**Background**
Survey crews map forests, pipelines and farmland from tracks and small clearings with no runway. They need an electric fixed-wing drone that takes off and lands vertically, then surveys on its wing. A small drone workshop will build 100 a year. It has no room for laying up composites, and its largest printed part is about 330 mm long.

**Goals**
- Survey for at least 75 minutes at about 70 km/h, and reach 100 km/h to get home against wind.
- Carry the crews' camera block (44 x 52 x 50 mm, lenses 20 mm longer, 260 g, two M3 threads 30 mm apart). It must look ahead, straight down and level to either side.
- Carry an air sampling module, 40 x 32 x 16 mm, that comes off without tools.
- Alternatively carry 1.5 kg of other equipment in place of both.
- If power or control fails, come down at no more than 7 m/s.

**Constraints**
- Take-off mass at most 13 kg with any payload.
- Span at most 3.1 m. Taken apart for an estate car, no piece may be longer than 1.4 m.
- It must also launch from the crews' catapult. This pulls forward with 700 N on a headed pin under the belly: 12 mm head, neck 6 mm thick and 5 mm long.
- One person must be able to cut all motors from outside, without tools, while the avionics stay on.
- It works in light rain and summer sun.
- Materials and bought parts should cost under €10,000 per aircraft, and tooling for the whole airframe under €25,000.

# The design

**What the numbers ask for**

I size everything at 13 kg, or 127.5 N. The nominal take-off mass is 10.5 kg, but an airframe without laminates will be heavier. Adding up the pieces gives about 11.7 kg, or some 12.4 kg with the 1.5 kg payload.

The load cases are the hover, a 4 g pull-up, 700 N at the catapult pin, and the opening of a rescue parachute, which I hold to 1,500 N with a slider.

**Five propellers and no tail**

Tilting the lift rotors forward for cruise would save a motor. But a good hover propeller has little pitch: at 5 inches and 11,600 rpm it advances 0.127 x 11,600 / 60 = 24.6 m/s, or 88 km/h, before it slips at all. At 100 km/h it would have to turn well above its hover speeds, and would still push poorly. So four fixed 15 x 5 inch rotors lift, and a 13 x 12 inch pusher drives.

The rotors stand on two booms that unscrew from the wing, so they stay behind for a catapult launch. A tail carried on the booms would stay behind with them. I therefore take a swept flying wing with elevons and winglets: 21° of sweep, chord 440 mm at the centre and 200 mm at the tip, 0.90 m². At 70 km/h and 13 kg it needs a lift coefficient of 127.5 / (232 x 0.90) = 0.61, which is comfortable.

Each lift motor gives 58 N at 1.05 N m, so four give 232 / 127.5 = 1.8 times the limit weight. With the heavy payload the front pair carries about 54%, or 34 N each. That takes 1.05 x 34 / 58 = 0.62 N m, against 0.7 rated. Diagonal pairs turn alike, which leaves yaw control independent of pitch.

The rotors stand at y = -570 and 355 mm, so their middle is at -107.5. I estimate the centre of mass at -121, which puts 51% on the front pair. The rear discs clear the trailing edge by only about 25 mm in plan, so there is little room to move them forward.

The long front arm decides the boom. At 58 N the 22 x 20 mm carbon tube bears 58 x 370 = 21.5 N m where its inner sleeve begins: 21,500 / 331 = 65 MPa. The sleeve holds the slotted section, where the power plug enters, to about 70 MPa. Both are low for carbon tube, which bears several hundred, but the slot's ends raise the stress locally, so a slotted boom must be proof-loaded.

The pusher needs about 0.36 N m at 72 km/h and 0.67 N m at 110, against 0.7 rated. Its tip would hang below the camera ball, so the controller parks it level before a landing.

**A wing without laminating**

Moulded carbon shells would be lightest, but they need moulds, an oven and skilled hours that this shop lacks. Polycarbonate sheet formed over simple moulds suits 100 aircraft; that it keeps to the tooling budget isn't shown yet. Only narrow glass tape behind the seams is laid wet. The wing skins are 0.75 mm thick and weigh about 1.8 m² x 0.75 x 1.2 = 1.6 kg. Sheet this thin wrinkles, so spruce stringers, about 40 mm apart at most, lie in notches of laser-cut plywood ribs. Shapes that grip several parts at odd angles are printed in PA12, which needs no tools. The hatch frame, 389 mm long, is spliced from two prints to fit the printer.

Bought carbon tubes carry the bending. The wing parts at x = 462 mm, where a 25 mm joiner slides into the centre spar. A pin sets the incidence and one M3 screw locks each side. A one-piece wing would be twice as long as the car allows.

Across the pod runs a bent aluminium tube, 25 x 19 mm. At 4 g each half wing lifts 255 N, centred about 603 mm along the spar from the pod's web. With a 2 mm wall, 154 N m over 770 mm³ would be 200 MPa, against about 240 at yield. That would leave little to spare, and less than the usual factor of 1.5. The wall is therefore 3 mm: 154,000 / 1,022 = 151 MPa, for about 45 g more. At 240 / 151 = 1.59 that only just passes, so a bent tube must still prove its strength under load.

Each elevon has one servo with equal 24 mm arms. At 110 km/h, with a hinge coefficient of 0.1, it asks 572 x 0.0574 x 0.069 x 0.1 = 0.23 N m. The servo is rated at 0.3 and stalls at 0.76.

**Getting the parachute out**

The parachute must leave in a hover, with no airflow to pull it. Two springs under a plate start at 96 N together and end at 18 N over 53 mm: 57 x 0.053 = 3 J. A pyrotechnic charge would be lighter, but it brings transport rules and a part to replace after each use.

A servo's crank pin holds the lid. The pin rides on a toe that is round about the servo's axis, so the springs can't turn it. It needs 52 N x 0.4 x 5 mm = 0.10 N m of the 0.3 rated. The trigger has its own cell and brakes all motors first. Two aluminium anchors on the spars are sized for 750 N each, and hang the aircraft near its balance point.

**A nose that turns**

A gimbal under the belly would need legs to protect it, so the whole 164 mm nose ball rolls and the camera tilts inside it. Roll reaches ±120° and tilt runs from ahead to straight down, with stops 3° beyond. Both drives are direct. Even 5 mm of imbalance in 0.7 kg asks only 0.034 N m of the roll motor's 0.12. The tilt axis passes through the camera's centre of mass, so its 0.1 N m motor has little to hold. Two 6802 bearings carry the roll shaft, which is hollow for the camera's leads. Four rubber mounts isolate the head.

**Power, wiring and the way it goes together**

Two 44.4 V, 8.2 Ah packs give 728 Wh. Heavy leads pass through the ribs to a plug above each boom, then inside the tube to its controllers. A loop plug on the power board reaches the outside as a hand-pulled key. Pulling it cuts all five motors and leaves the avionics live. Motors, controllers, servos, avionics, propellers and carbon tubes are bought.

The pod's frame is glued up on the bent joiner and fitted with most of its equipment before the two shells close round it. The wing panels are closed on their ribs, then slid on. For service, the cruise motor pulls out aft with its controller, the camera head unplugs after two screws, and the nose tray then slides out forward. An elevon lifts off once its winglet and pushrod are undone and its hinge rod is drawn out through the tip.

**Against the brief**

The model below doesn't yet have the changes that I still call for. Its release waits for the pod shells and parachute tub, the stop switches, the boards' cooling and the other changes named below.

- Endurance: to be tested. Cruise takes 226 W at the shaft, so about 283 W electrical, plus 60 W for equipment. With 15% kept back and two minutes of hover, 544 Wh lasts about 95 minutes.
- Speed: to be tested. The drive has torque for 110 km/h.
- Camera view: the angles are met. Looking level ahead, the window's upper edge lies close above the lens and may shade a wide picture, which is to be tested. Level to the side, the camera sees the front lift motors. Far enough forward to clear a wide picture, they would make the booms too long for the car. Aimed some 10° ahead of square, a zoomed camera looks past them, so I ask the buyer whether that view will do.
- Air sampler off by hand: met. Four wing screws free it, and its plug parts as the cover drops, where a plain lead would hold it to the wing.
- 1.5 kg payload: lift and motor torque suffice on the estimated balance; hover control is to be tested. The balance moves some 24 mm forward, which raises the static margin to about 19%. Whether the elevons can trim that in cruise has to be worked out.
- Descent: missed until the pod withstands the parachute's pull and a fall from low hover is covered, then to be tested. With 4 m² and a drag coefficient of 1.4, 13 kg falls at 6.1 m/s. The ball and winglets may break, and a flight without booms always ends this way, so drop tests must show what to strengthen. Low in the hover the parachute can't open in time, and a fall of 7² / 19.6 = 2.5 m already reaches 7 m/s. The height it needs has to be measured, and protection below that devised.
- Take-off mass: 10.5 kg nominal and about 12.4 kg estimated at worst; to be weighed.
- Span: met, 2.815 m over the winglets.
- Longest piece: met. An outer wing with its joiner measures 1.2 m, and a boom 1.31 m with its blades lying along it.
- Catapult: pin shape met, strength to be tested. I estimate that the belly's 1.3 mm alone would fall just short of 700 N. A doubler of the same sheet, about 90 x 73 mm, therefore lies between belly and peg block. There the belly is 2.6 / 1.3 = 2 times as thick and bears at least twice as much, and the pull enters the single sheet along 326 mm of edge instead of the block's 172.
- Parachute's pull: missed so far, and to be tested before any flight. A first estimate has the pod shells and parachute tub giving way far below the anchors' 750 N, and the safe descent depends on them. The bridle itself pulls on the spars, so both must be reinforced where the pod's frame passes that pull on to them, for the full 1,500 N; the added mass has to be worked out.
- Motor cut-off: met only with the rotors at rest, by the key on top of the pod. While the rotors turn, though, the hand has to reach it from ahead, through the 495 mm between the front discs. A stop switch at each wing tip, some 770 mm outboard of the discs, must cut all five motors too. A false trip would stop them in flight, so its circuit has to be worked out.
- Rain and sun: to be tested. The main hatch and the bays under the wing have gaskets. The parachute lid has none, so its bay drains. The tail's open scoop blows rain over the cruise controller, which must be sealed. The heat of the closed pod in the sun is still to be calculated.
- Cost: not costed. Formed sheet, laser-cut plywood, printed fittings and bought tubes serve it, but parts must be priced against €10,000 and tooling against €25,000.

Some weak spots stay open. There is no landing gear: the aircraft rests on the ball and winglets, with the elevons only about 2 mm off the ground, so they are raised for touchdown. Rough ground needs more, so skids under the tips must be added. The static margin, near 12%, costs some elevon. The nose housing, boom ribs and rim dam have edges under 0.5 mm that may print badly and must be thickened. The power board's copper may reach about 138 °C at 140 A, and one regulator may pass its limit. Cooling of both boards is thus missed so far, and a way out for their heat has to be worked out before release.

design.py (build123d, millimetres) builds the pieces and their assembly, and ends with product, the parts list, where each made piece names the folder of its shop programs. Its other words: bodies: what moves as one, the first standing still; joins: how the copies of a body hold; joints: a tree, each at 0 in the pose drawn; stops: copies that meet at the end of a range; loops: pins that close a linkage; springs: their two ends; cables: drawn only; order: each copy with the way it comes from, and how far; show: about six seconds of the product at work; yearly: how many are made in a year; spec: the ratings, loads, sizes and flows of such a product; drives: what moves each axis; tools: tool points with their payload; balances: it walks, flies, swims or balances. Part 1 of 6:

FILE: design.py
"""Flying-wing VTOL survey aircraft. x runs along the left wing, y aft, z up; the booms are level."""

import functools
import math

from build123d import *


# ---------------------------------------------------------------- sizes

PLY, GLUE, POD_GLUE, OUTER_GLUE, SLOT_PLAY, PRESS = 3, 0.08, 0.1, 0.18, 0.15, 0.012
M3_CLEAR, INSERT_D, TAPPING_PILOT, T_NUT_HOLE = 3.4, 4, 2.2, 4.3
TAPE_T, TAPE_W, TAPE_BACK, RIB_BACK = 0.3, 25, 9, 10  # glass tape backs the shells' seams

# Wing, in its own frame: x along the span, y aft from the apex, z off the chord plane. Chords are inside the skin.
WING_APEX, INCIDENCE, ANHEDRAL, SWEEP = (0, -398, 194), 3, 2.7, 21
ROOT_CHORD, TIP_CHORD, TIP = 440, 200, 1401
THICKNESS, CAMBER = 0.096, 0.015  # section
SKIN = 0.75
JOINT, SEAM = 462, 0.25  # the outer wing comes off here
ROOT_GAP = 0.6  # a bead of sealant closes it against the pod and is left out
SPAR_AT, SPAR_Z, REAR_SPAR_BACK, CABLE_AT = 0.35, 5, 150, 0.19  # spars
CENTRE_RIBS, OUTER_RIBS = (78, 188, 320), (535, 720, 895, 1070, 1245)
ROOT_RIB_T, TIP_RIB_T, RIB_TAB, RIB_FLANGE = 4, 10, 5, 3.5
# Stringers: section, the shares of the chord at which they lie under both skins and under the centre wing's tail, and lengths
STRINGER, STRINGERS_AT = (3, 5), (0.12, 0.21, 0.3, 0.4, 0.475, 0.55, 0.625)
TAIL_STRINGERS_AT = {1: (0.7, 0.78, 0.855), -1: (0.7, 0.79, 0.885)}
STRINGER_L = {"A": 956, "B": 785, "C": 106, "D": 387, "E": 345, "F": 246, "G": 143}
CENTRE_SPAR = (28, 25.1, 48, 428)  # outside, bore, first station, length
REAR_TUBE = (10, 8, 36, 420)
TUBE_SOCKET, TUBE_SOCKET_FLANGE, TUBE_LEAD_IN = (16, 18), (40, 2.5), 0.8  # diameter and length
OUTER_JOINER = (25, 21, 320, 430)
TIP_SPAR = (14, 12, 665, 620)
BUSH_L, PIN_D, PIN_FROM, PIN_L, PIN_CHAMFER, LOCK_AT = 55, 8, 441, 101, 0.8, 452
JOINER_D, JOINER_WALL, JOINER_LEG, JOINER_BEND_R = 25, 3, 130, 100
BOOM_RIB_W, BOOM_RIB_WEB, WING_PLUG_AT, WING_PLUG = 39, 3, 0.55, (7, 14, 11)
BALANCE_Y, ANCHOR_T, ANCHOR_EYE, ANCHOR_BREAK, ANCHOR_LUG_R, ANCHOR_UP = -125, 2, 7, 0.6, 8, 7  # the parachute's hard points
WINGLET_T, WINGLET_SCREWS = 2, (0.3, 0.62)
WINGLET_FOOT, WINGLET_PEAK, WINGLET_CROWN, WINGLET_BACK = 572, (690, 126), (722, 128), (738, 108)

HINGE_AT, ELEVON, ELEVON_GAP, COVE, THROW = 0.75, (540, 1371), 2, 6, 25
HINGES, HINGE_ROD_D, BRACKET_T, HORN_T, HINGE_PLAY = (575, 955, 1335), 3, 2, 2.5, 0.3
REAR_SPAR_AHEAD, BRACKET_H, BRACKET_HEAD, HINGE_HOLE, GUIDE_D, GUIDE_L, GUIDE_PLAY = 14, 7, (4, 11), 3.1, 4, 389, 1
HORN, LINK = 24, 75
SERVO_BODY, SERVO_BAY, SERVO_SCREWS = (31, 28.5, 13), (47, 44), ((-5, 21), (20, -12))
SERVO_BAY_AT, SERVO_BODY_AT, SERVO_BAY_GAP = (14.5, 5.5), (18, 7.25), 0.4
SERVO_RIBS, SERVO_WALL, SERVO_FOOT, SERVO_FEET_TO, SERVO_LEAD_AT, SERVO_LEAD_D = (571, 635), 2.5, 6, (0.48, 0.58), 0.665, 8

# Fittings under the wing: centre x, y and size
LEFT_SINK, RIGHT_SINK, SENSOR_BAY = (141, 146, 76, 56), (-251, 302, 106, 58), (-125, 171, 74, 132)
FIN_H, FIN_PITCH, FIN_GAP, SINK_T, BAY_RIM, BAY_SCREW_IN, COVER_T = 2.5, 6, 4, 4.5, 6, 6, 5
BAY_GASKET_T, BAY_GASKET_ROOM, BAY_STOP_R, GROMMET_D = 1.5, 1, 3.5, 8
BOX, BOX_Y, BOX_WALL, BOX_SEAT, BOX_SCREW_X = (56, 60, 29), 28, 2, 1.5, 22
PITOT_X, PITOT_OUT, PITOT_D, PITOT_BORE, PITOT_IN, PITOT_TAIL = 177, 62, 4, 3, 26, 6
PITOT_BOSS, PITOT_BOSS_L, PITOT_SEAT, PITOT_SCREW = 8, 11, 5, 20
PITOT_CORE, PITOT_BUSH, CORE_TAIL, STATIC_D, STATIC_BACK = (2, 1.2), (2.9, 2.1, 5), 10, 1, 20

# Pod: y, half width, bottom, top
POD_ROWS = [(-545, 81, 53, 215, 2), (-525, 80, 55, 215, 2), (-480, 75, 63, 217, 2.1), (-430, 69, 73, 221, 2.3),
            (-300, 62, 86, 232, 2.6), (-150, 62, 90, 234, 2.6), (0, 59, 99, 226, 2.6), (120, 51, 109, 212, 2.5),
            (220, 35, 122, 198, 2.3), (290, 24, 136, 188, 2), (330, 22, 140, 184, 2), (370, 22, 140, 184, 2)]
POD_FRONT, POD_END, ROOT_BLEND = -525, 350, 0.15
POD_WALL = 1.3
ROOT_OPENINGS = ((148, 1.8, 128, 33, 8), (264, -1.5, 56, 16, 7), (325, -3, 17, 12, 5))  # y, z from the wing apex, size, corner
BELLY_WINDOW, PEG_Y, PEG_BOSS = (114, 24, 52, 3), -160, 15
DRAIN_Y, DRAIN_D = 34, 4  # lets rain out of the parachute bay
VENTS, VENT, VENT_Z = (298, 312), (8, 11), 168  # cooling air leaves the tail's left side here
SCOOP_Y, SCOOP_Z, SCOOP_W, SCOOP_H, SCOOP_WALL, SCOOP_HOLE = (194, 232), 164, 22, 9, 1.2, (212, 20, 20)  # and comes in here
DECK_AT, HATCH, LID, HATCH_GAP = (0, -300, 217), (-65, 324), (332, 490), 0.5  # hatches
HATCH_HOLE, HATCH_SCREWS, HATCH_SPLICE, GASKET_T = 7, ((0, -58), (0, 317), (45.5, 130), (-45.5, 130)), 140, 2
LID_FOOT, LID_FRAME_T, LID_LINER, LID_WEBS, BRIDLE_Y, BRIDLE_W = 0.8, 4, 2, (6, 3), 368, 15  # the bridle leaves under the lid's edge
KEY_SLOT, KEY_HEAD, KEY_GASKET_T, KEY_GAP = (35, 17, 1.6), (38, 20, 3), 3, 2  # the arming key
KEY_COLLAR, KEY_LIP, KEY_HOOK, KEY_BARB = (42, 23, 3), (45, 1.8), (1.6, 10), 0.6
RIM_TOP, RIM_W, RIM_FRONT, RIM_EAR_R, HATCH_OPENING, LID_OPENING = -1.1, 9, -73, 6, (-48, 310), (332, 479)
# Frame and equipment
FRONT_BULKHEAD, REAR_BULKHEAD, TAIL_BULKHEAD, WEB_X, WEB_TABS = -352, 27.5, 197.5, 39, (141, 176)
FLOOR_AT, FLOOR_SLOPE, FLOOR_W, TAB_W, BAY_FLOOR_Z = (0, -350, 97), 3, 70, 24, 130.5
PACK, PACKS_AT, STRAPS_AT, STRAP_W = (66, 176, 72), (95, 272), (235, 325), 20
HOOPS_AT, HOOP_L, HOOP_T, HOOP_LEG, HOOP_PLAY, HANDLE_T = (40, 149), 30, 5, 13, 0.3, 1.6
POWER_SHELF, PILOT_SHELF, NOSE_SHELF = (-348, -268, 180.5), (-216, -178, 184.5), (-483, -353.5, 184.5)  # from, to, z
NOSE_SHELF_W, HANGER_X, HANGER_Y, HANGER_LEG = 108, 20, -478, 9
BATTERY_STOP, BATTERY_STOP_Z, FRONT_STOP, FRONT_STOP_Z = (36, 40, 20), 142, (50, 14, 10), 110
POWER_EARS, PILOT_EARS = (-336, -280), (-214, -196)
DUCT_X, DUCT_Z, TAIL_DUCT, WEB_WINDOW, BAY_SLOT = 48, 159, (27, 156), (-263, 198), (-34, 39)  # cable ways
BOARD_T, BOARD_CORNER, SPACER_H, FEED_SOCKET_Y, FEED_PLUG_X, PILOT_PLUG_X, NOSE_PLUG_X = 1.6, 2, 4, -31, 19, -20, 29
POWER_BOARD, POWER_BOARD_Y, REGULATOR_BOARD, REGULATOR_Y, BOARD_HOLE_IN = (68, 72), -310, (104, 58), -390, 4.5
# Connectors: width, depth, height of socket and of plug, nose, pitch and hole of the pins
XT60, XT90, LOOP_PLUG = (15.5, 8, 8, 12, 6, 7.2, 4.5), (21, 10, 10, 16, 8, 11, 6), (32, 14, 12, 24, 10, 17, 8)
POWER_PLUGS = {"left pack": (12.5, 29, 180, XT90), "right pack": (-12.5, 29, 0, XT90), "arming": (0, 2, 0, LOOP_PLUG),
               "left boom": (27.5, 13, 90, XT90), "right boom": (-27.5, 13, 90, XT90), "cruise": (28, -9, 90, XT60)}  # x, y, turn
PLUG_GRIP, PLUG_WALL, MATE_L, MATE_WALL, MATE_PLAY, MATE_LEAD_IN = 0.04, 1, 5, 1.4, 0.15, 0.8
GNSS_Y, UNIT_SCREWS, LATCH_AT, LATCH_TRAVEL, LID_THROW = -447, 30, (0, 41, 184), 110, 120
LATCH_CRANK, LATCH_ARM_T, LATCH_PIN, LATCH_RIM, LATCH_HOLES = 7, 4, (4, 5, 7, 3), 2, ((8, 17), (28, -2))  # the pin: shoulder and head
TAB_T, TAB_STEM, TAB_ARM, TAB_FOOT, TAB_DWELL = 3, 5, (25, 6), 3, 20
BAY, BAY_IN, BAY_CORNER, TUB_WALL, TUB_FLANGE = (51, 177.5), 5.5, 8, 1, 2.5
EJECTOR_T, EJECTOR_LUG, EJECTOR_PLAY, WELLS_Y = 3, (8, 2.5), 0.5, (67, 152)
COIL_D, COIL_WIRE, COIL_TURNS, COIL_FREE, COIL_FITTED, COIL_CUP = 27, 1.6, 5.5, 83, 18, 3
LID_HINGE_Y, LID_HINGE_UP, LID_HINGE_SLOPE, LID_PIN_D, LID_SWEEP_R = 191, 6, 8, 2, 20
SPRING_WIRE, SPRING_R, SPRING_TURNS, SPRING_PITCH, SPRING_LEG, SPRING_PRELOAD = 1, 3.5, 13, 1.2, 17, 60

# Camera head
BALL_AT, BALL_R, NOSE_BACK, NOSE_BACK_R, NOSE_WALL = (0, -570, 135), 82, 43.5, 80, 1.8
WINDOW_W, WINDOW_T, WINDOW_AIM, WINDOW_TOP, WINDOW_END, WINDOW_LEDGE = 52, 1.5, 49, (54.5, 73), (-74.5, -77.5), 3
BACK_PLATE_Y, BACK_PLATE_T, BACK_PLATE_R, NOSE_SCREW_R = 39, 2, 77.5, 68
ROLL_BEARING, TILT_BEARING = (15, 17.9, 24, 5), (3, 4.3, 7, 3)  # 6802 and 683: bore, inner ring, outside, width
ROLL_BEARINGS_Y, ROLL_MOTOR_Y, ROLL_ENCODER_Y, ROLL_CLIP_Y, ROLL_END = (47, 60), 67, 80, 84, 88
ROLL_BORE, HUB_D, HUB_T, HUB_SCREW_R, STATOR_D, STATOR_L = 9, 36, 4, 13, 38, 12
DAMPER_R, DAMPER, ENCODER_SCREW_R, CARRIER_R, CARRIER_Y, PAYLOAD_SCREW_Y = 56, 10, 26, 73, (45, 64), 53
SPIDER_T, SPIDER_ARM, FLANGE_R, FLANGE_SCREW_R, CARRIER_LEAD_IN, CARRIER_KEY = 2, 18, 35, 29, (4, 20), (5, 15)
HEAD_PLUG, HEAD_PLUG_R, HEAD_SOCKET_L = (26, 9, 14), 56, 12
OVERRUN, FINGER_R, FINGER_END, FINGER_ANGLE, TILT_STOP_R, DOWEL_D = 3, (59, 64.5), 53, 7, 12, 3  # end stops
YOKE_IN, YOKE_T, YOKE_W, YOKE_BEND_R, TILT_SCREW_R, TILT_LEAD_D, BUSH_IN_YOKE, CRADLE_SCREW_Z = 42, 3, 36, 3, 12, 8, 5, 10
TILT_PIN_L, TILT_PIN_PROUD = 20, 2  # the pin stands proud of its bearing, and ends clear of the floor of the cradle's hole
CAMERA, CHEEK, TILT_POSE, ROLL_THROW = (44, 52, 50), 26, 30, 120
TILT_AHEAD, CAMERA_BACK, CAMERA_UP, CAMERA_TRIM, CRADLE_R, CRADLE_FLOOR = 17, 29, 1, 3, 16, 4  # the tilt axis passes through the camera's centre of mass

# Booms and rotors
BOOM_X, BOOM_Z, BOOM_D, BOOM_BORE, CLAMPS_Y = 438, 126, 22, 20, (-130, 73)
ROTORS_Y = (-570, 355)  # about the centre of mass
CLAMP_BORE, CLAMP_R, CLAMP_L, CLAMP_TOP, CLAMP_SCREW_X, CLAMP_GRIP = 22.05, 13.5, 14, 14, 10.5, 10
LUG_W, LUG_OUT, PINCH_AT, CLAMP_SLIT, MOUNT_SLIT, LUG_FILLET = 12, 20.5, 17, 1.5, 2, 2.7
COLLAR, BOOM_SEAT, MOUNT_TOP, MOUNT_DECK, MOUNT_NOSE, CHANNEL_W, CHANNEL_END = (38, 60), 41, 15, 3.5, 14, 23.5, 35
MOUNT_WAY, MOTOR_LEAD_Y, MOTOR_LEAD_D, MOTOR_SCREW_R, PINCH_Y = 18, 16, 9, 12.5, 53
BOOM_PLUG_Y, BOOM_PLUG, BOOM_PLUG_Z = -155, (10, 22), (124, 147, 161)
BOOM_SLEEVE, BOOM_SLEEVE_Y, LOCATOR_Y, COLLAR_FLAT, CLAMP_DOWEL_L = (19.9, 18, 110), -200, 51, 13, 10
MOTOR_D, MOTOR_H, PROP_HUB, PROP_SCREWS, PROP_WASHER_T = 45, 25, 6, 12, 2
ROTOR_POSES = (-27, 21, 90, 90)  # left front, right front, left rear, right rear
# Blades: radius, chord, angle, thickness. Their cambered sections are drawn as ellipses
LIFT_BLADE = [(8, 13, 0, 5), (22, 14, 12, 4), (42, 27, 22, 3.6), (66, 33, 17, 3), (100, 32, 11.5, 2.4),
              (140, 25, 8, 1.8), (174, 15, 6.5, 1.3), (190.5, 6, 6, 0.8)]
PUSHER_BLADE = [(8, 11, 30, 7), (24, 12, 42, 6), (46, 26, 42, 4.5), (74, 26, 33, 3.5), (110, 20, 24, 2.5),
                (145, 11, 18.5, 1.6), (165, 3, 16.5, 0.9)]
PUSHER_Z, PUSHER_POSE, DRIVER_Y, DRIVER_L, PUSHER_HUB = 162, 78.5, 354, 12, 10
FIREWALL_L, FIREWALL_T, FIREWALL_LIP, FIREWALL_CUP, TAIL_BORE, TAIL_SCREW_IN = 12, 3, 1.5, 31, 39, 5.5
MOTOR_VENT_R, MOTOR_VENT_D, CRUISE_CASE, CRUISE_UNIT = 10.5, 8, (38, 58), (42, 30, 14)
SLED_T, SLED_BEND_R, SLED_DROP, SLED_GAP, SLED_SCREW_R, SLED_EAR_R = 2, 2, 3, 8, 15, 3.9

# ---------------------------------------------------------------- frames and surfaces

UP = (Align.CENTER, Align.CENTER, Align.MIN)
DOWN = (Align.CENTER, Align.CENTER, Align.MAX)
TO_X, TO_Y = Rot(0, 90, 0), Rot(-90, 0, 0)  # turn z into +x and +y
FLIP = Rot(0, 180, 0)


def sin(degrees):
    return math.sin(math.radians(degrees))


def cos(degrees):
    return math.cos(math.radians(degrees))


def tan(degrees):
    return math.tan(math.radians(degrees))


def steps(first, last, count):
    return [first + (last - first) * k / (count - 1) for k in range(count)]


def ring(radius, count=4, start=45):
    return [(radius * cos(start + 360 * k / count), radius * sin(start + 360 * k / count)) for k in range(count)]


def corners(width, length, inset=0):
    return [(i * (width / 2 - inset), j * (length / 2 - inset)) for i in (1, -1) for j in (1, -1)]


def sector(inner, outer, first, last):
    with BuildSketch() as part:
        Circle(outer)
        Circle(inner, mode=Mode.SUBTRACT)
        Polygon((0, 0), *[(2 * outer * cos(a), 2 * outer * sin(a)) for a in steps(first, last, 3)], align=None, mode=Mode.INTERSECT)
    return part.sketch


def at(place, x=0, y=0, z=0):
    return (place * Pos(x, y, z)).position


def way(place, x=0, y=0, z=1):
    return at(place, x, y, z) - place.position


def pair(place):
    """A place on the left side and its image on the right."""
    plane, over = Plane(place), lambda v: Vector(-v.X, v.Y, v.Z)
    return [place, Plane(over(plane.origin), x_dir=-over(plane.x_dir), z_dir=over(plane.z_dir)).location]


def leading(x):
    return x * tan(SWEEP)


def chord(x):
    return ROOT_CHORD + (TIP_CHORD - ROOT_CHORD) * x / TIP


def along(x, share):
    return leading(x) + share * chord(x)


def sweep_at(share):
    return math.degrees(math.atan2(along(TIP, share) - along(0, share), TIP))


def aerofoil(u, side):
    """Height over chord: a four-digit thickness on a reflexed camber line, flat-sided behind the hinge."""
    if u > HINGE_AT:
        return aerofoil(HINGE_AT, side) * (1 - u) / (1 - HINGE_AT)
    half = 5 * THICKNESS * (0.2969 * math.sqrt(u) - 0.126 * u - 0.3516 * u**2 + 0.2843 * u**3 - 0.1036 * u**4)
    return CAMBER * 6.75 * u / HINGE_AT * (1 - u / HINGE_AT) ** 2 + side * half


def wing_inside(x, y, side):
    return chord(x) * aerofoil((y - leading(x)) / chord(x), side)


def wing_points(x, side, offset, last=1.0):
    """The upper (side 1) or lower (-1) line of the section at x, offset outward from the inside of the skin."""
    points = [Vector(x, leading(x) - offset, 0)]
    for angle in steps(0, 90, 25)[1:]:
        u = last * (1 - cos(angle))
        slope = (aerofoil(u, side) - aerofoil(u - 1e-5, side)) / 1e-5
        points.append(Vector(x, along(x, u), chord(x) * aerofoil(u, side)) + Vector(0, -slope, 1).normalized() * side * offset)
    return points


def curve(points):
    return Edge.make_spline(points, parameters=list(range(len(points))))


def lines(*points):
    return [Edge.make_line(a, b) for a, b in zip(points, points[1:])]


def band(outer, inner):
    """The section of a wall between two rows of points."""
    return Wire([curve(outer), *lines(outer[-1], inner[-1]), curve(inner), *lines(inner[0], outer[0])])


def trailing_edge(x, side):
    """The skin runs on past the ribs and is trimmed square; these edges lead from its outer face to the inside."""
    end = Vector(x, along(x, 1), 0)
    slope = math.degrees(math.atan(aerofoil(HINGE_AT, 1) / (1 - HINGE_AT)))
    top = end + Vector(0, sin(slope), side * cos(slope)) * SKIN
    return lines(top, end + Vector(0, SKIN, side * SKIN * (1 / cos(slope) - tan(slope))), end + Vector(0, SKIN, 0), end)


def skin_section(x, side):
    outer, inner = wing_points(x, side, SKIN), wing_points(x, side, 0)
    return Wire([curve(outer), *trailing_edge(x, side), curve(inner), *lines(inner[0], outer[0])])


@functools.cache
def wing_body(first, last, offset):
    """The full wing between two stations, short of its trailing edge."""
    wires = []
    for x in (first, last):
        upper, lower = (wing_points(x, side, offset, 0.93) for side in (1, -1))
        wires.append(Wire([curve(upper), *lines(upper[-1], lower[-1]), curve(lower)]))
    return Solid.make_loft(wires, ruled=True)


def elevon_edges(x, offset):
    """The round nose and flat back of the elevon's upper half, and the points at which they start and end."""
    centre, end = Vector(x, along(x, HINGE_AT), 0), Vector(x, along(x, 1), 0)
    slope = math.degrees(math.atan(aerofoil(HINGE_AT, 1) / (1 - HINGE_AT)))
    radius = (end - centre).length * sin(slope) + offset
    nose, middle, top = (centre + Vector(0, cos(a), sin(a)) * radius for a in (180, 135, 90 - slope))
    end += Vector(0, sin(slope), cos(slope)) * offset
    return [Edge.make_three_point_arc(nose, middle, top), *lines(top, end)], nose, end


def pod_row(y):
    """Half width, bottom, top and fullness at y, on curves that never overshoot the rows."""
    rates = [[(v - u) / (b[0] - a[0]) for u, v in zip(a[1:], b[1:])] for a, b in zip(POD_ROWS, POD_ROWS[1:])]
    slopes = [rates[0], *([2 * p * q / (p + q) if p * q > 0 else 0 for p, q in zip(a, b)] for a, b in zip(rates, rates[1:])), rates[-1]]
    k = max(i for i, row in enumerate(POD_ROWS[:-1]) if row[0] <= y)
    h = POD_ROWS[k + 1][0] - POD_ROWS[k][0]
    t = (y - POD_ROWS[k][0]) / h
    return [(1 + 2 * t) * (1 - t) ** 2 * a + t * (1 - t) ** 2 * h * p + t * t * (3 - 2 * t) * b + t * t * (t - 1) * h * q
            for a, b, p, q in zip(POD_ROWS[k][1:], POD_ROWS[k + 1][1:], slopes[k], slopes[k + 1])]


def root_blend(y, z):
    """How far the pod's side swells out to meet the wing."""
    ease = lambda t: sin(90 * min(max(t, 0), 1)) ** 2
    back = y - WING_APEX[1]
    reach = 30 + 14 * ease(back / 100) * ease((ROOT_CHORD - back) / 250)
    off = abs(z - WING_APEX[2] + back * tan(INCIDENCE))
    return 1 + ROOT_BLEND * ease((back + 50) / 110) * ease((ROOT_CHORD + 100 - back) / 140) * ease(1 - off / reach)


def pod_point(y, angle, wall):
    half, bottom, top, n = pod_row(y)
    reach = (abs(cos(angle)) ** n + abs(sin(angle)) ** n) ** (-1 / n)
    z = (top + bottom) / 2 + ((top - bottom) / 2 - wall) * reach * sin(angle)
    return Vector((half - wall) * reach * cos(angle) * root_blend(y, z), y, z)


def pod_width(y, z, wall):
    half, bottom, top, n = pod_row(y)
    height = abs(z - (top + bottom) / 2) / ((top - bottom) / 2 - wall)
    return (half - wall) * (1 - height**n) ** (1 / n) * root_blend(y, z)


def pod_points(y, wall, first=-90, last=90):
    return [pod_point(y, angle, wall) for angle in steps(first, last, 33)]


def pod_stations(first, last):
    return steps(first, last, max(round((last - first) / 18), 3) + 1)


@functools.cache
def pod_body(first, last, wall):
    return Solid.make_loft([Wire([curve(pod_points(y, wall)), curve(pod_points(y, wall, 90, 270))]) for y in pod_stations(first, last)])


def crown_points(y, wall):
    """The pod's back at y, seen from the deck plane on which the hatches lie."""
    return [at(DECK.inverse(), *point) for point in pod_points(y, wall, 10, 170)]


def on_spar(x, back=0, z=SPAR_Z):
    """z runs out along the spar."""
    return Plane((x, along(x, SPAR_AT) + back, z), x_dir=(0, 0, 1), z_dir=(cos(SPAR_SWEEP), sin(SPAR_SWEEP), 0)).location


def on_rear_spar(x):
    return on_spar(x, REAR_SPAR_BACK, 0)


def on_stringer(x, share, side):
    """z runs out along a stringer's middle, and y points at its skin."""
    point = lambda x, u: Vector(x, along(x, u), chord(x) * aerofoil(u, side))
    out = (point(x + 1, share) - point(x, share)).normalized()
    normal = out.cross(point(x, share + 1e-4) - point(x, share - 1e-4)).normalized() * side
    return Plane(point(x, share) - normal * (STRINGER[1] / 2 + GLUE), x_dir=normal.cross(out), z_dir=out).location


def on_hinge(x):
    """x runs out along the elevon's hinge."""
    return Pos(x, along(x, HINGE_AT), 0) * Rot(0, 0, HINGE_SWEEP)


def under_wing(bay):
    """The plane that touches the underside at the middle of a bay; z points into the wing."""
    x, y = bay[:2]
    low = lambda dx, dy: wing_inside(abs(x + dx), y + dy, -1) - SKIN
    normal = Vector(low(0, 0) - low(1, 0), low(0, 0) - low(0, 1), 1)
    return Plane((x, y, low(0, 0)), x_dir=Vector(1, 0, -normal.X), z_dir=normal).location


def unit_screws(place, plate=PLY):
    """The two screws that hold an electronic unit through a plate; the unit stands on z = 0."""
    return [place * Pos(i * UNIT_SCREWS / 2, 0, -plate) * FLIP for i in (1, -1)]


SPAR_SWEEP, HINGE_SWEEP = sweep_at(SPAR_AT), sweep_at(HINGE_AT)
APEX = Pos(*WING_APEX) * Rot(-INCIDENCE, 0, 0)
WING = APEX * Rot(0, ANHEDRAL, 0)
WINGS = pair(WING)
SPAR_WAYS = [way(place) for place in pair(WING * on_spar(0))]
SPAR_ROOT = at(WING * on_spar(0))
JOINER_PLANE = Plane(SPAR_ROOT - SPAR_WAYS[0] * (SPAR_ROOT.X / SPAR_WAYS[0].X), x_dir=(1, 0, 0), z_dir=(0, -SPAR_WAYS[0].Z, SPAR_WAYS[0].Y))
JOINER_HALF_BEND = math.degrees(math.acos(SPAR_WAYS[0].X))
HORN_X = -BRACKET_T / 2 - HINGE_PLAY - HORN_T / 2
HORN_FOOT = on_hinge(HINGES[0]) * Pos(HORN_X, 0, 0)
SERVO = HORN_FOOT * Pos(0, -LINK, 0)
PITOT = Pos(PITOT_X, leading(PITOT_X), 0)
ANCHOR_X, ANCHOR_Y = CENTRE_RIBS[0] + (PLY + ANCHOR_T) / 2, BALANCE_Y - WING_APEX[1]
ANCHOR_Z = wing_inside(ANCHOR_X, ANCHOR_Y, 1) + SKIN + ANCHOR_UP
DECK = Pos(*DECK_AT) * Rot(-INCIDENCE, 0, 0)
FLOOR = Pos(*FLOOR_AT) * Rot(FLOOR_SLOPE, 0, 0)
BALL = Pos(*BALL_AT)
ROLL = BALL * TO_Y  # z runs aft along the roll axis
TILT_AXIS = Pos(0, -TILT_AHEAD, 0)  # in the ball
TILT = BALL * TILT_AXIS * Rot(TILT_POSE, 0, 0)
WINDOW = Rot(90 + WINDOW_AIM, 0, 0)  # z points out through the middle of the window
LID_HINGE = Pos(0, LID_HINGE_Y, pod_row(LID_HINGE_Y)[2] + LID_HINGE_UP) * Rot(-LID_HINGE_SLOPE, 0, 0)
TAIL = Pos(0, 0, PUSHER_Z) * TO_Y  # z runs aft along the pusher's shaft
LATCH_CASE = Pos(-LATCH_PIN[1] / 2 - LATCH_ARM_T + 1.5, 0, 0) * Plane((0, 0, 0), x_dir=(-1, 0, 0), z_dir=(0, -1, 0)).location  # the servo hangs from the latch's axis
PEG_Z = pod_row(PEG_Y)[1] - 0.5
BELLY_SLOPE = math.degrees(math.atan(pod_row(BELLY_WINDOW[0] + 0.5)[1] - pod_row(BELLY_WINDOW[0] - 0.5)[1]))
BOOMS = [Pos(BOOM_X, 0, BOOM_Z), Pos(-BOOM_X, 0, BOOM_Z)]
MOUNTS = [boom * Pos(0, y, 0) * Rot(0, 0, turn) for y, turn in zip(ROTORS_Y, (0, 180)) for boom in BOOMS]
MOTORS = [mount * Pos(0, 0, MOUNT_TOP) for mount in MOUNTS]
ROTORS = [Pos(motor.position) * Rot(0, 0, pose) for motor, pose in zip(MOTORS, ROTOR_POSES)]
CLAMPS = [boom * Pos(0, y, 0) * Rot(0, 0, turn) for y in CLAMPS_Y for boom, turn in zip(BOOMS, (0, 180))]
BOOM_IN_WING = WING.inverse() * BOOMS[0]
BOOM_ENDS = (ROTORS_Y[0] + BOOM_SEAT, ROTORS_Y[1] - BOOM_SEAT)


def other_hand(part):
    with BuildPart() as image:
        add(part)
        mirror(about=Plane.YZ, mode=Mode.REPLACE)
    return image.part


def slant_hole(d, thickness):
    """Length and height of the slot by which a swept tube passes a rib."""
    return d / cos(SPAR_SWEEP) + thickness * tan(SPAR_SWEEP) + 2 * GLUE, d + 2 * GLUE


# ---------------------------------------------------------------- wing skins


def root_line(side):
    """Where the skin meets the pod's side, in plan."""
    points = []
    for u in (0, 0.015, 0.04, 0.08, 0.14, *steps(0.22, 1, 11)):
        x = 60
        for _ in range(8):
            faces = [at(WING, x, along(x, u), chord(x) * aerofoil(u, side) + side * t) for t in (0, SKIN)]
            x += max(pod_width(p.Y, p.Z, 0) + ROOT_GAP - p.X for p in faces)
        points.append(Vector(x, along(x, u)))
    return [points[0] + (points[0] - points[1]).normalized() * 7, *points, points[-1] + (points[-1] - points[-2]).normalized() * 12]


def boom_spot(x, y, z):
    """A point given from the boom's axis, in the wing's plan."""
    point = at(BOOM_IN_WING, x, y, z)
    return point.X, point.Y


def centre_openings(side, hand):
    """The openings routed in a centre skin, all drawn on the left wing; hand is -1 for the right one."""
    with BuildSketch() as openings:
        if side > 0:
            for y in CLAMPS_Y:
                top = at(WING, BOOM_X, y - WING_APEX[1], wing_inside(BOOM_X, y - WING_APEX[1], 1)).Z - BOOM_Z
                with Locations([boom_spot(i * CLAMP_SCREW_X, y, top) for i in (1, -1)]):
                    Circle(3.5)
            with Locations(on_rear_spar(LOCK_AT).position):
                Circle(3.5)
            with Locations((ANCHOR_X, ANCHOR_Y)):
                SlotOverall(2 * ANCHOR_LUG_R + 5, ANCHOR_T + 2, rotation=90)
        else:
            with Locations([boom_spot(0, y, CLAMP_TOP + 3) for y in CLAMPS_Y]):
                RectangleRounded(2 * CLAMP_R + 3, CLAMP_L + 3, 2)
            with Locations(boom_spot(0, BOOM_PLUG_Y, BOOM_PLUG_Z[1] - BOOM_Z)):
                RectangleRounded(BOOM_PLUG[0] + 2, BOOM_PLUG[1] + 2, 2)
            for x, y, width, length in [LEFT_SINK] if hand > 0 else [RIGHT_SINK, SENSOR_BAY]:
                with Locations((abs(x), y)):
                    RectangleRounded(width + 1, length + 1, 4.5)
            if hand > 0:
                with Locations(PITOT * Pos(0, PITOT_SCREW, 0)):
                    Circle(2)
        if hand > 0:
            with Locations(PITOT * Pos(0, -2, 0)):
                RectangleRounded(PITOT_BOSS + 1, 12, 2)
    return openings.sketch


def outer_openings(side):
    """The elevon's cut-out, and on top the servo's opening and a notch for the horn."""
    first, last = ELEVON[0] - ELEVON_GAP, ELEVON[1] + ELEVON_GAP
    with BuildSketch() as openings:
        Polygon(*[(x, along(x, HINGE_AT) - COVE) for x in (first, last)], *[(x, along(x, 1) + 8) for x in (last, first)], align=None)
        if side > 0:
            with Locations(HORN_FOOT * Pos(0, -7, 0)):
                Rectangle(6, 12)
            with Locations(SERVO * Pos(*SERVO_BAY_AT)):
                Rectangle(SERVO_BAY[0] + 2 * SERVO_BAY_GAP, SERVO_BAY[1] + 2 * SERVO_BAY_GAP)
        fillet(openings.vertices(), 1.6)
    return openings.sketch


def root_offcut(side):
    points = root_line(side)
    with BuildSketch() as offcut:
        with BuildLine():
            Spline(*points)
            Polyline(points[-1], (10, points[-1].Y), (10, -10), (points[0].X, -10), points[0])
        make_face()
    return offcut.sketch


def centre_skin(side, hand):
    with BuildPart() as skin:
        add(Solid.make_loft([skin_section(x, side) for x in (40, JOINT - SEAM)], ruled=True))
        extrude(root_offcut(side), 40, both=True, mode=Mode.SUBTRACT)
        extrude(centre_openings(side, hand), 40, both=True, mode=Mode.SUBTRACT)
    return skin.part


@functools.cache
def outer_skin(side):
    with BuildPart() as skin:
        add(Solid.make_loft([skin_section(x, side) for x in (JOINT + SEAM, TIP - SEAM)], ruled=True))
        extrude(outer_openings(side), 40, both=True, mode=Mode.SUBTRACT)
    return skin.part


def make_left_centre_top_skin():
    return centre_skin(1, 1)


def make_left_centre_bottom_skin():
    return centre_skin(-1, 1)


def make_right_centre_top_skin():
    return other_hand(centre_skin(1, -1))


def make_right_centre_bottom_skin():
    return other_hand(centre_skin(-1, -1))


def make_left_outer_top_skin():
    return outer_skin(1)


def make_left_outer_bottom_skin():
    return outer_skin(-1)


def make_right_outer_top_skin():
    return other_hand(outer_skin(1))


def make_right_outer_bottom_skin():
    return other_hand(outer_skin(-1))


def make_winglet():
    """A flat fin that also caps the tip."""
    upper, lower = ([(p.Y, p.Z) for p in wing_points(TIP, side, SKIN)] for side in (1, -1))
    nose = [p for p in upper if p[0] < WINGLET_FOOT]
    with BuildPart() as winglet:
        with BuildSketch(Plane.YZ):
            with BuildLine():
                Spline(*lower[:0:-1], *nose)
                Line(nose[-1], WINGLET_PEAK)
                Spline(WINGLET_PEAK, WINGLET_CROWN, WINGLET_BACK, tangents=((1, 0.4), (0, -1)))
                Line(WINGLET_BACK, lower[-1])
            make_face()
            with Locations([(along(TIP, u), 1) for u in WINGLET_SCREWS]):
                Circle(1.6, mode=Mode.SUBTRACT)
        extrude(amount=WINGLET_T / 2, both=True)
    return winglet.part


# ---------------------------------------------------------------- wing structure


def rib_outline(x, thickness, end):
    """The room inside the skins at x, from behind the leading edge's tape back to y = end."""
    start = leading(x + thickness / 2) + RIB_BACK
    ys = [start + (end - start) * (1 - cos(a)) for a in steps(0, 90, 19)]
    upper, lower = ([(y, side * (min(side * wing_inside(x + i * thickness / 2, y, side) for i in (1, -1)) - GLUE)) for y in ys] for side in (1, -1))
    with BuildSketch() as outline:
        with BuildLine():
            Spline(*upper)
            Line(upper[-1], lower[-1])
            Spline(*lower)
            Line(lower[0], upper[0])
        make_face()
    return outline.sketch


def mid_line(x, u):
    return along(x, u), chord(x) * (aerofoil(u, 1) + aerofoil(u, -1)) / 2


def stringer_notches(x, tail):
    """Where the stringers cross a rib at x; tail: with those under the centre wing's tail."""
    with BuildSketch() as notches:
        for side in (1, -1):
            for share in STRINGERS_AT + TAIL_STRINGERS_AT[side] * tail:
                place = on_stringer(x, share, side)
                middle, normal, slant = at(place, z=(x - place.position.X) / way(place).X), way(place, 0, 1, 0), sweep_at(share)
                with Locations(Pos(middle.Y, middle.Z) * Rot(0, 0, math.degrees(math.atan2(-normal.Y, normal.Z))) * Pos(0, 1 - SLOT_PLAY)):
                    Rectangle(STRINGER[0] / cos(slant) + PLY * tan(slant) + 2 * SLOT_PLAY, STRINGER[1] + 2)
    return notches.sketch


def between_stringers(x, share):
    """The height of a slot that leaves a rib its flanges under the notches."""
    return round(chord(x) * (aerofoil(share, 1) - aerofoil(share, -1)) - 2 * (STRINGER[1] + RIB_FLANGE))


def wing_rib(x, spar_d, rear_d=0, thickness=PLY, plug=False, notched=True):
    """A rib with its spar holes, stringers' notches and, where it is deep enough, two slots for cables and lightness.
    Without a rear tube it ends in a tab through the elevon's spar."""
    short = along(x, HINGE_AT) - (REAR_SPAR_AHEAD + PLY) / cos(HINGE_SWEEP) - thickness / 2 * tan(HINGE_SWEEP) - GLUE
    depth = chord(x) * THICKNESS
    front, rear = (between_stringers(x, 0.16), between_stringers(x, 0.61)) if notched else (round(0.58 * depth), round(0.42 * depth))
    with BuildPart() as rib:
        with BuildSketch(Plane.YZ):
            add(rib_outline(x, thickness, along(x, 0.96) if rear_d else short))
            with Locations((along(x, SPAR_AT), SPAR_Z)):
                SlotOverall(*slant_hole(spar_d, thickness), mode=Mode.SUBTRACT)
            if rear_d:
                with Locations((along(x, SPAR_AT) + REAR_SPAR_BACK, 0)):
                    SlotOverall(*slant_hole(rear_d, thickness), mode=Mode.SUBTRACT)
            else:
                with Locations((short, 0)):
                    Rectangle(2 * PLY + 1, RIB_TAB)
            if notched:
                add(stringer_notches(x, x < JOINT), mode=Mode.SUBTRACT)
            with Locations(mid_line(x, CABLE_AT)):
                if front > 2 * PLY:
                    SlotOverall(0.15 * chord(x), front, mode=Mode.SUBTRACT)
            with Locations(mid_line(x, WING_PLUG_AT)):
                if plug:
                    Rectangle(slant_hole(WING_PLUG[1], thickness)[0], WING_PLUG[0] + 2 * GLUE, mode=Mode.SUBTRACT)
                elif rear > 2 * PLY:
                    SlotOverall(0.18 * chord(x), rear, rotation=-1.5, mode=Mode.SUBTRACT)
        extrude(amount=thickness / 2, both=True)
    return rib.part


def make_centre_rib_a():
    return wing_rib(CENTRE_RIBS[0], CENTRE_SPAR[0], REAR_TUBE[0], notched=False)


def make_centre_rib_b():
    return wing_rib(CENTRE_RIBS[1], CENTRE_SPAR[0], REAR_TUBE[0])


def make_centre_rib_c():
    return wing_rib(CENTRE_RIBS[2], CENTRE_SPAR[0], REAR_TUBE[0])


def make_bridle_anchor():
    """Threaded on both spars beside the first rib; its eye stands out of the wing at the balance point."""
    spar = along(ANCHOR_X, SPAR_AT)
    with BuildPart() as anchor:
        with BuildSketch(Plane.YZ):
            add(rib_outline(ANCHOR_X, ANCHOR_T, spar + REAR_SPAR_BACK + 13))
            with Locations((spar - 22, 0)):
                Rectangle(400, 100, align=(Align.MAX, Align.CENTER), mode=Mode.SUBTRACT)
            with Locations((ANCHOR_Y, ANCHOR_Z)):
                Circle(ANCHOR_LUG_R)
                Rectangle(2 * ANCHOR_LUG_R, 2 * ANCHOR_UP, align=(Align.CENTER, Align.MAX))
            for place, d in (((spar, SPAR_Z), CENTRE_SPAR[0]), ((spar + REAR_SPAR_BACK, 0), REAR_TUBE[0])):
                with Locations(place):
                    SlotOverall(*slant_hole(d, ANCHOR_T), mode=Mode.SUBTRACT)
            with Locations(mid_line(ANCHOR_X, 0.44)):
                Circle(10, mode=Mode.SUBTRACT)
            with Locations(mid_line(ANCHOR_X, 0.53)):  # cable way
                SlotOverall(40, 11, mode=Mode.SUBTRACT)
        extrude(amount=ANCHOR_T / 2, both=True)
        with Locations([Pos(i * ANCHOR_T / 2, ANCHOR_Y, ANCHOR_Z) * Rot(0, i * 90, 0) for i in (1, -1)]):
            CounterSinkHole(ANCHOR_EYE / 2, ANCHOR_EYE / 2 + ANCHOR_BREAK, ANCHOR_T, 90)
    return anchor.part


def make_root_rib():
    return wing_rib(JOINT + ROOT_RIB_T / 2, OUTER_JOINER[0], PIN_D, ROOT_RIB_T, plug=True, notched=False)


def make_outer_rib_a():
    return wing_rib(OUTER_RIBS[0], OUTER_JOINER[0], PIN_D)


def make_outer_rib_b():
    return wing_rib(OUTER_RIBS[1], OUTER_JOINER[0])


def make_outer_rib_c():
    return wing_rib(OUTER_RIBS[2], TIP_SPAR[0])


def make_outer_rib_d():
    return wing_rib(OUTER_RIBS[3], TIP_SPAR[0])


def make_outer_rib_e():
    return wing_rib(OUTER_RIBS[4], TIP_SPAR[0])


def stringer(length):
    with BuildPart() as strip:
        with BuildSketch():
            Rectangle(*STRINGER)
        extrude(amount=length)
    return strip.part


def make_stringer_a():
    return stringer(STRINGER_L["A"])


def make_stringer_b():
    return stringer(STRINGER_L["B"])


def make_stringer_c():
    return stringer(STRINGER_L["C"])


def make_stringer_d():
    return stringer(STRINGER_L["D"])


def make_stringer_e():
    return stringer(STRINGER_L["E"])


def make_stringer_f():
    return stringer(STRINGER_L["F"])


def make_stringer_g():
    return stringer(STRINGER_L["G"])


def stringer_runs(k, panel, side):
    """Kind, first station and share of the chord of the stringers under one skin of wing k.
    They stop at the servo's frame, at the bays' frames and at the boom rib's blocks."""
    nose, spar, servo, rear = STRINGERS_AT[:3], STRINGERS_AT[3:4], STRINGERS_AT[4:6], STRINGERS_AT[6:]
    over_tube, tail = TAIL_STRINGERS_AT[side][:1], TAIL_STRINGERS_AT[side][1:]
    root, anchor, rib_b, rib_c = JOINT + ROOT_RIB_T + 1, ANCHOR_X + ANCHOR_T / 2 + 1, CENTRE_RIBS[1] - 0.5, CENTRE_RIBS[2] - 0.5
    if panel == "outer":
        runs = [("A", root, nose + spar + rear), ("B", SERVO_RIBS[1] + 1, servo), ("C", root - 0.3, servo)]
    elif side > 0:
        runs = [("D", anchor, servo + rear + over_tube), ("E", anchor, nose + spar + tail)]
    elif k == 1:
        runs = [("D", anchor, servo + rear + over_tube), ("E", anchor, spar + tail), ("F", rib_b, nose)]
    else:
        runs = [("D", anchor, over_tube), ("E", anchor, tail), ("F", rib_b, nose), ("C", anchor, servo[1:] + rear), ("C", rib_c, spar), ("G", rib_c, servo + rear)]
    return [(kind, first, share) for kind, first, shares in runs for share in shares]


def make_tip_rib():
    x = TIP - TIP_RIB_T / 2
    with BuildPart() as rib:
        with BuildSketch(Plane.YZ):
            add(rib_outline(x, TIP_RIB_T, along(x, 0.92)))
            with Locations([(along(TIP, u), 1) for u in WINGLET_SCREWS]):
                Circle(TAPPING_PILOT / 2, mode=Mode.SUBTRACT)
        extrude(amount=TIP_RIB_T / 2, both=True)
        # The hinge rod goes in through the rib, which is drilled aslant both ways to serve either wing
        with Locations([Pos(0, along(x, HINGE_AT), 0) * Rot(0, 0, i * HINGE_SWEEP) * TO_X for i in (1, -1)]):
            Cylinder(HINGE_HOLE / 2, 2 * TIP_RIB_T, mode=Mode.SUBTRACT)
    return rib.part


# y runs out along the spar that closes the wing ahead of the elevon
ELEVON_SPAR = on_hinge(HINGES[0]) * Pos(0, -REAR_SPAR_AHEAD - PLY / 2, 0) * Rot(0, 0, -90)

def make_elevon_spar():
    ends = [(x - ELEVON_SPAR.position.X) / cos(HINGE_SWEEP) for x in (OUTER_RIBS[0] + PLY / 2 + 0.5, TIP - TIP_RIB_T - 0.5)]
    edge = lambda y, side: (y, wing_inside(*tuple(at(ELEVON_SPAR, -PLY / 2, y))[:2], side) - side * GLUE)
    with BuildPart() as spar:
        with BuildSketch(Plane.YZ):
            Polygon(*[edge(y, -1) for y in ends], *[edge(y, 1) for y in ends[::-1]], align=None)
            with Locations([((x - HINGES[0]) / cos(HINGE_SWEEP), 0) for x in HINGES]):
                Rectangle(BRACKET_T + SLOT_PLAY, BRACKET_H + SLOT_PLAY, mode=Mode.SUBTRACT)
            with Locations([((x - ELEVON_SPAR.position.X) / cos(HINGE_SWEEP), 0) for x in OUTER_RIBS[1:]]):
                Rectangle(PLY / cos(HINGE_SWEEP) + PLY * tan(HINGE_SWEEP) + SLOT_PLAY, RIB_TAB + SLOT_PLAY, mode=Mode.SUBTRACT)
        extrude(amount=PLY / 2, both=True)
    return spar.part


def make_centre_joiner():
    """A bent tube that carries the wing's bending across the pod."""
    x, y = JOINER_LEG * cos(JOINER_HALF_BEND), JOINER_LEG * sin(JOINER_HALF_BEND)
    with BuildPart() as joiner:
        with BuildLine() as path:
            FilletPolyline((-x, y), (0, 0), (x, y), radius=JOINER_BEND_R)
        with BuildSketch(Plane((-x, y, 0), z_dir=(x, -y, 0))):
            Circle(JOINER_D / 2)
            Circle(JOINER_D / 2 - JOINER_WALL, mode=Mode.SUBTRACT)
        sweep(path=path.wire())
    return joiner.part


def make_spar_bush():
    """Steps the outer joiner down to the tip spar."""
    with BuildPart() as bush:
        Cylinder(OUTER_JOINER[1] / 2 - 0.05, BUSH_L, align=UP)
        chamfer(bush.edges().filter_by(GeomType.CIRCLE), 0.5)
        Cylinder(TIP_SPAR[0] / 2 + 0.05, BUSH_L, align=UP, mode=Mode.SUBTRACT)
    return bush.part


LOCK_ALONG = (LOCK_AT - PIN_FROM) / cos(SPAR_SWEEP)


def make_alignment_pin():
    """Sets the outer wing's incidence. It is bonded with the lock screw in its cross hole, which clocks it."""
    with BuildPart() as pin:
        Cylinder(PIN_D / 2, PIN_L, align=UP)
        chamfer(pin.edges().filter_by(GeomType.CIRCLE), PIN_CHAMFER)
        with Locations(Pos(0, 0, LOCK_ALONG) * TO_X):
            Cylinder(1.5, 2 * PIN_D, mode=Mode.SUBTRACT)
    return pin.part


LOCK_SEAT = on_rear_spar(LOCK_AT) * TO_X * Pos(0, 0, 6.2)
# The wing's plug points along the spar, on which the outer wing slides home
WING_PLUG_Y, WING_PLUG_Z = mid_line(JOINT + ROOT_RIB_T / 2, WING_PLUG_AT)
WING_PLUG_PLACE = Pos(JOINT, WING_PLUG_Y - ROOT_RIB_T / 2 * tan(SPAR_SWEEP), WING_PLUG_Z) * Location((0, 0, 0), on_spar(0).orientation)


@functools.cache
def make_left_boom_rib():
    """Ends the centre wing, ties both spars to the boom's clamps, and holds the sockets."""
    x, front, rear = JOINT - BOOM_RIB_W / 2, *(boom_spot(0, y, CLAMP_TOP)[1] for y in CLAMPS_Y)
    plug_top = BOOM_PLUG_Z[2] - BOOM_Z
    with BuildPart() as rib:
        with BuildSketch(Plane.XY.offset(-30)):
            with Locations((JOINT - BOOM_RIB_WEB / 2, along(JOINT, 0.47))):
                Rectangle(BOOM_RIB_WEB, 0.88 * chord(JOINT))
            with Locations((x, front + 19)):
                Rectangle(BOOM_RIB_W, 56)
            with Locations((x, rear - 14)):
                Rectangle(BOOM_RIB_W, 48)
        extrude(amount=60)
        with Locations(BOOM_IN_WING * Pos(0, BOOM_PLUG_Y + 3, plug_top)):
            Box(BOOM_PLUG[0] + 6, BOOM_PLUG[1] + 12, 30, align=DOWN)
        with Locations((JOINT, WING_PLUG_Y - 2, WING_PLUG_Z)):
            Box(WING_PLUG[2] - 2, WING_PLUG[1] + 8, WING_PLUG[0] + 4, align=(Align.MAX, Align.CENTER, Align.CENTER))
        add(wing_body(JOINT - 60, JOINT + 20, -GLUE), mode=Mode.INTERSECT)
        for y in CLAMPS_Y:
            with Locations(BOOM_IN_WING * Pos(0, y, CLAMP_TOP)):
                Box(2 * CLAMP_R, CLAMP_L, CLAMP_GRIP, align=UP)
                Cylinder(DOWEL_D / 2 + 0.15, CLAMP_GRIP - 3, align=UP, mode=Mode.SUBTRACT)
                Cone(DOWEL_D / 2 + 1, DOWEL_D / 2, 1, align=UP, mode=Mode.SUBTRACT)
                with Locations((CLAMP_SCREW_X, 0, CLAMP_GRIP), (-CLAMP_SCREW_X, 0, CLAMP_GRIP)):
                    Cylinder(3.2, 40, align=UP, mode=Mode.SUBTRACT)
                    Cylinder(M3_CLEAR / 2, 20, align=DOWN, mode=Mode.SUBTRACT)
        with Locations(BOOM_IN_WING * Pos(0, BOOM_PLUG_Y, plug_top)):
            Box(BOOM_PLUG[0] + 0.2, BOOM_PLUG[1] + 0.2, 60, mode=Mode.SUBTRACT)
        with Locations(on_spar(x)):
            Cylinder(CENTRE_SPAR[0] / 2 + GLUE, 80, mode=Mode.SUBTRACT)
        with Locations(on_rear_spar(REAR_TUBE[2]) * Pos(0, 0, REAR_TUBE[3] + 0.5)):
            Cylinder(REAR_TUBE[0] / 2 + GLUE, 30, align=DOWN, mode=Mode.SUBTRACT)
            Cylinder(PIN_D / 2 + 0.15, 50, align=UP, mode=Mode.SUBTRACT)
        with Locations(LOCK_SEAT):
            Cylinder(3.2, 10, align=UP, mode=Mode.SUBTRACT)
            Cylinder(M3_CLEAR / 2, 11.5, align=DOWN, mode=Mode.SUBTRACT)
        with Locations(WING_PLUG_PLACE):
            Box(WING_PLUG[0] + 2 * GLUE, WING_PLUG[1] + 2 * GLUE, 30, mode=Mode.SUBTRACT)
        with BuildSketch(Plane.YZ.offset(JOINT)):
            with Locations(mid_line(JOINT, 0.13), mid_line(JOINT, 0.47), mid_line(JOINT, 0.63)):
                SlotOverall(32, 14)
        extrude(amount=-BOOM_RIB_WEB, mode=Mode.SUBTRACT)
    return rib.part


def make_right_boom_rib():
    return other_hand(make_left_boom_rib())


# ---------------------------------------------------------------- elevons and their servos


def elevon_slots():
    """Slots for the three hinge brackets; the first also passes the horn."""
    with BuildSketch() as slots:
        with Locations(on_hinge(HINGES[0]) * Pos(-1.2, -4)):
            RectangleRounded(6.4, 25, 1.6)
        with Locations([on_hinge(x) * Pos(0, -4) for x in HINGES[1:]]):
            RectangleRounded(4.4, 22, 1.6)
    return slots.sketch


@functools.cache
def make_elevon_skin_a():
    """The left elevon's top and the right elevon's bottom."""
    sections = []
    for x in ELEVON:
        (outer, nose, _), (inner, inner_nose, _) = elevon_edges(x, SKIN), elevon_edges(x, 0)
        sections.append(Wire([*outer, *trailing_edge(x, 1), *inner[::-1], *lines(inner_nose, nose)]))
    with BuildPart() as skin:
        add(Solid.make_loft(sections, ruled=True))
        extrude(elevon_slots(), 20, both=True, mode=Mode.SUBTRACT)
    return skin.part


def make_elevon_skin_b():
    return other_hand(make_elevon_skin_a())


# A rib stands on each side of a bracket; the first pair, of which one is the horn, locates the elevon
ELEVON_RIBS = [on_hinge(HINGES[k]) * Pos(side * (BRACKET_T / 2 + (GUIDE_PLAY if k else HINGE_PLAY) + PLY / 2), 0, 0)
               for k, side in ((1, 1), (2, 1), (0, 1), (1, -1), (2, -1))]
ELEVON_CAPS = [Pos(x, along(x, HINGE_AT), 0) for x in (ELEVON[0] + PLY / 2, ELEVON[1] - PLY / 2)]


def elevon_outline(place, thickness):
    """The room inside the elevon on the yz plane of a place on its hinge."""
    high = lambda y: min(wing_inside(*tuple(at(place, i * thickness / 2, y))[:2], 1) for i in (1, -1)) - GLUE
    back = 0.21 * chord(place.position.X)
    with BuildSketch() as outline:
        with BuildLine():
            Polyline((2, high(2)), (back, high(back)), (back, -high(back)), (2, -high(2)))
            ThreePointArc((2, -high(2)), (0.9 - high(2), 0), (2, high(2)))
        make_face()
    return outline.sketch


def elevon_rib(place, hole=0, slant=0):
    with BuildPart() as rib:
        with BuildSketch(Plane.YZ):
            add(elevon_outline(place, PLY))
            if slant:
                SlotOverall(hole + slant, hole, mode=Mode.SUBTRACT)
            elif hole:
                Circle(hole / 2, mode=Mode.SUBTRACT)
        extrude(amount=PLY / 2, both=True)
    return rib.part


def make_elevon_rib_a():
    return elevon_rib(ELEVON_RIBS[0], GUIDE_D + 0.1)


def make_elevon_rib_b():
    return elevon_rib(ELEVON_RIBS[1], HINGE_HOLE + 0.2)


def make_elevon_rib_c():
    return elevon_rib(ELEVON_RIBS[2], GUIDE_D + 0.1)


def make_elevon_rib_d():
    return elevon_rib(ELEVON_RIBS[3], GUIDE_D + 0.1)


def make_elevon_rib_e():
    return elevon_rib(ELEVON_RIBS[4], GUIDE_D + 0.1)


def make_elevon_root_cap():
    return elevon_rib(ELEVON_CAPS[0])


def make_elevon_tip_cap():
    return elevon_rib(ELEVON_CAPS[1], HINGE_HOLE + 0.5, slant=1)


def make_elevon_horn():
    """The first rib of the elevon, with the lever on its back."""
    with BuildPart() as horn:
        with BuildSketch(Plane.YZ):
            add(elevon_outline(HORN_FOOT, HORN_T))
            with BuildLine():
                Polyline((-3.2, HORN), (-3.2, 0), (7, 0), (7, 9), (3.2, HORN))
                ThreePointArc((3.2, HORN), (0, HORN + 3.2), (-3.2, HORN))
            make_face()
            Circle(HINGE_HOLE / 2, mode=Mode.SUBTRACT)
            with Locations((0, HORN)):
                Circle(1, mode=Mode.SUBTRACT)
        extrude(amount=HORN_T / 2, both=True)
    return horn.part


def make_hinge_bracket():
    """Goes through the elevon's spar from the front, up to its head."""
    with BuildPart() as bracket:
        with BuildSketch(Plane.YZ):
            Circle(BRACKET_H / 2)
            Rectangle(REAR_SPAR_AHEAD + PLY, BRACKET_H, align=(Align.MAX, Align.CENTER))
            with Locations((-REAR_SPAR_AHEAD - PLY, 0)):
                Rectangle(*BRACKET_HEAD, align=(Align.MAX, Align.CENTER))
            Circle(HINGE_HOLE / 2, mode=Mode.SUBTRACT)
        extrude(amount=BRACKET_T / 2, both=True)
    return bracket.part


SERVO_TOP, SERVO_SCREW_SEAT = SERVO_BODY[2] / 2, SERVO_BODY[2] / 2 + 3.5
SERVO_PAD, SERVO_PAD_AT, SERVO_PAD_ROOM = (20, 18, 4), (SERVO_BODY_AT[0] + 2, SERVO_BODY_AT[1]), 2.8
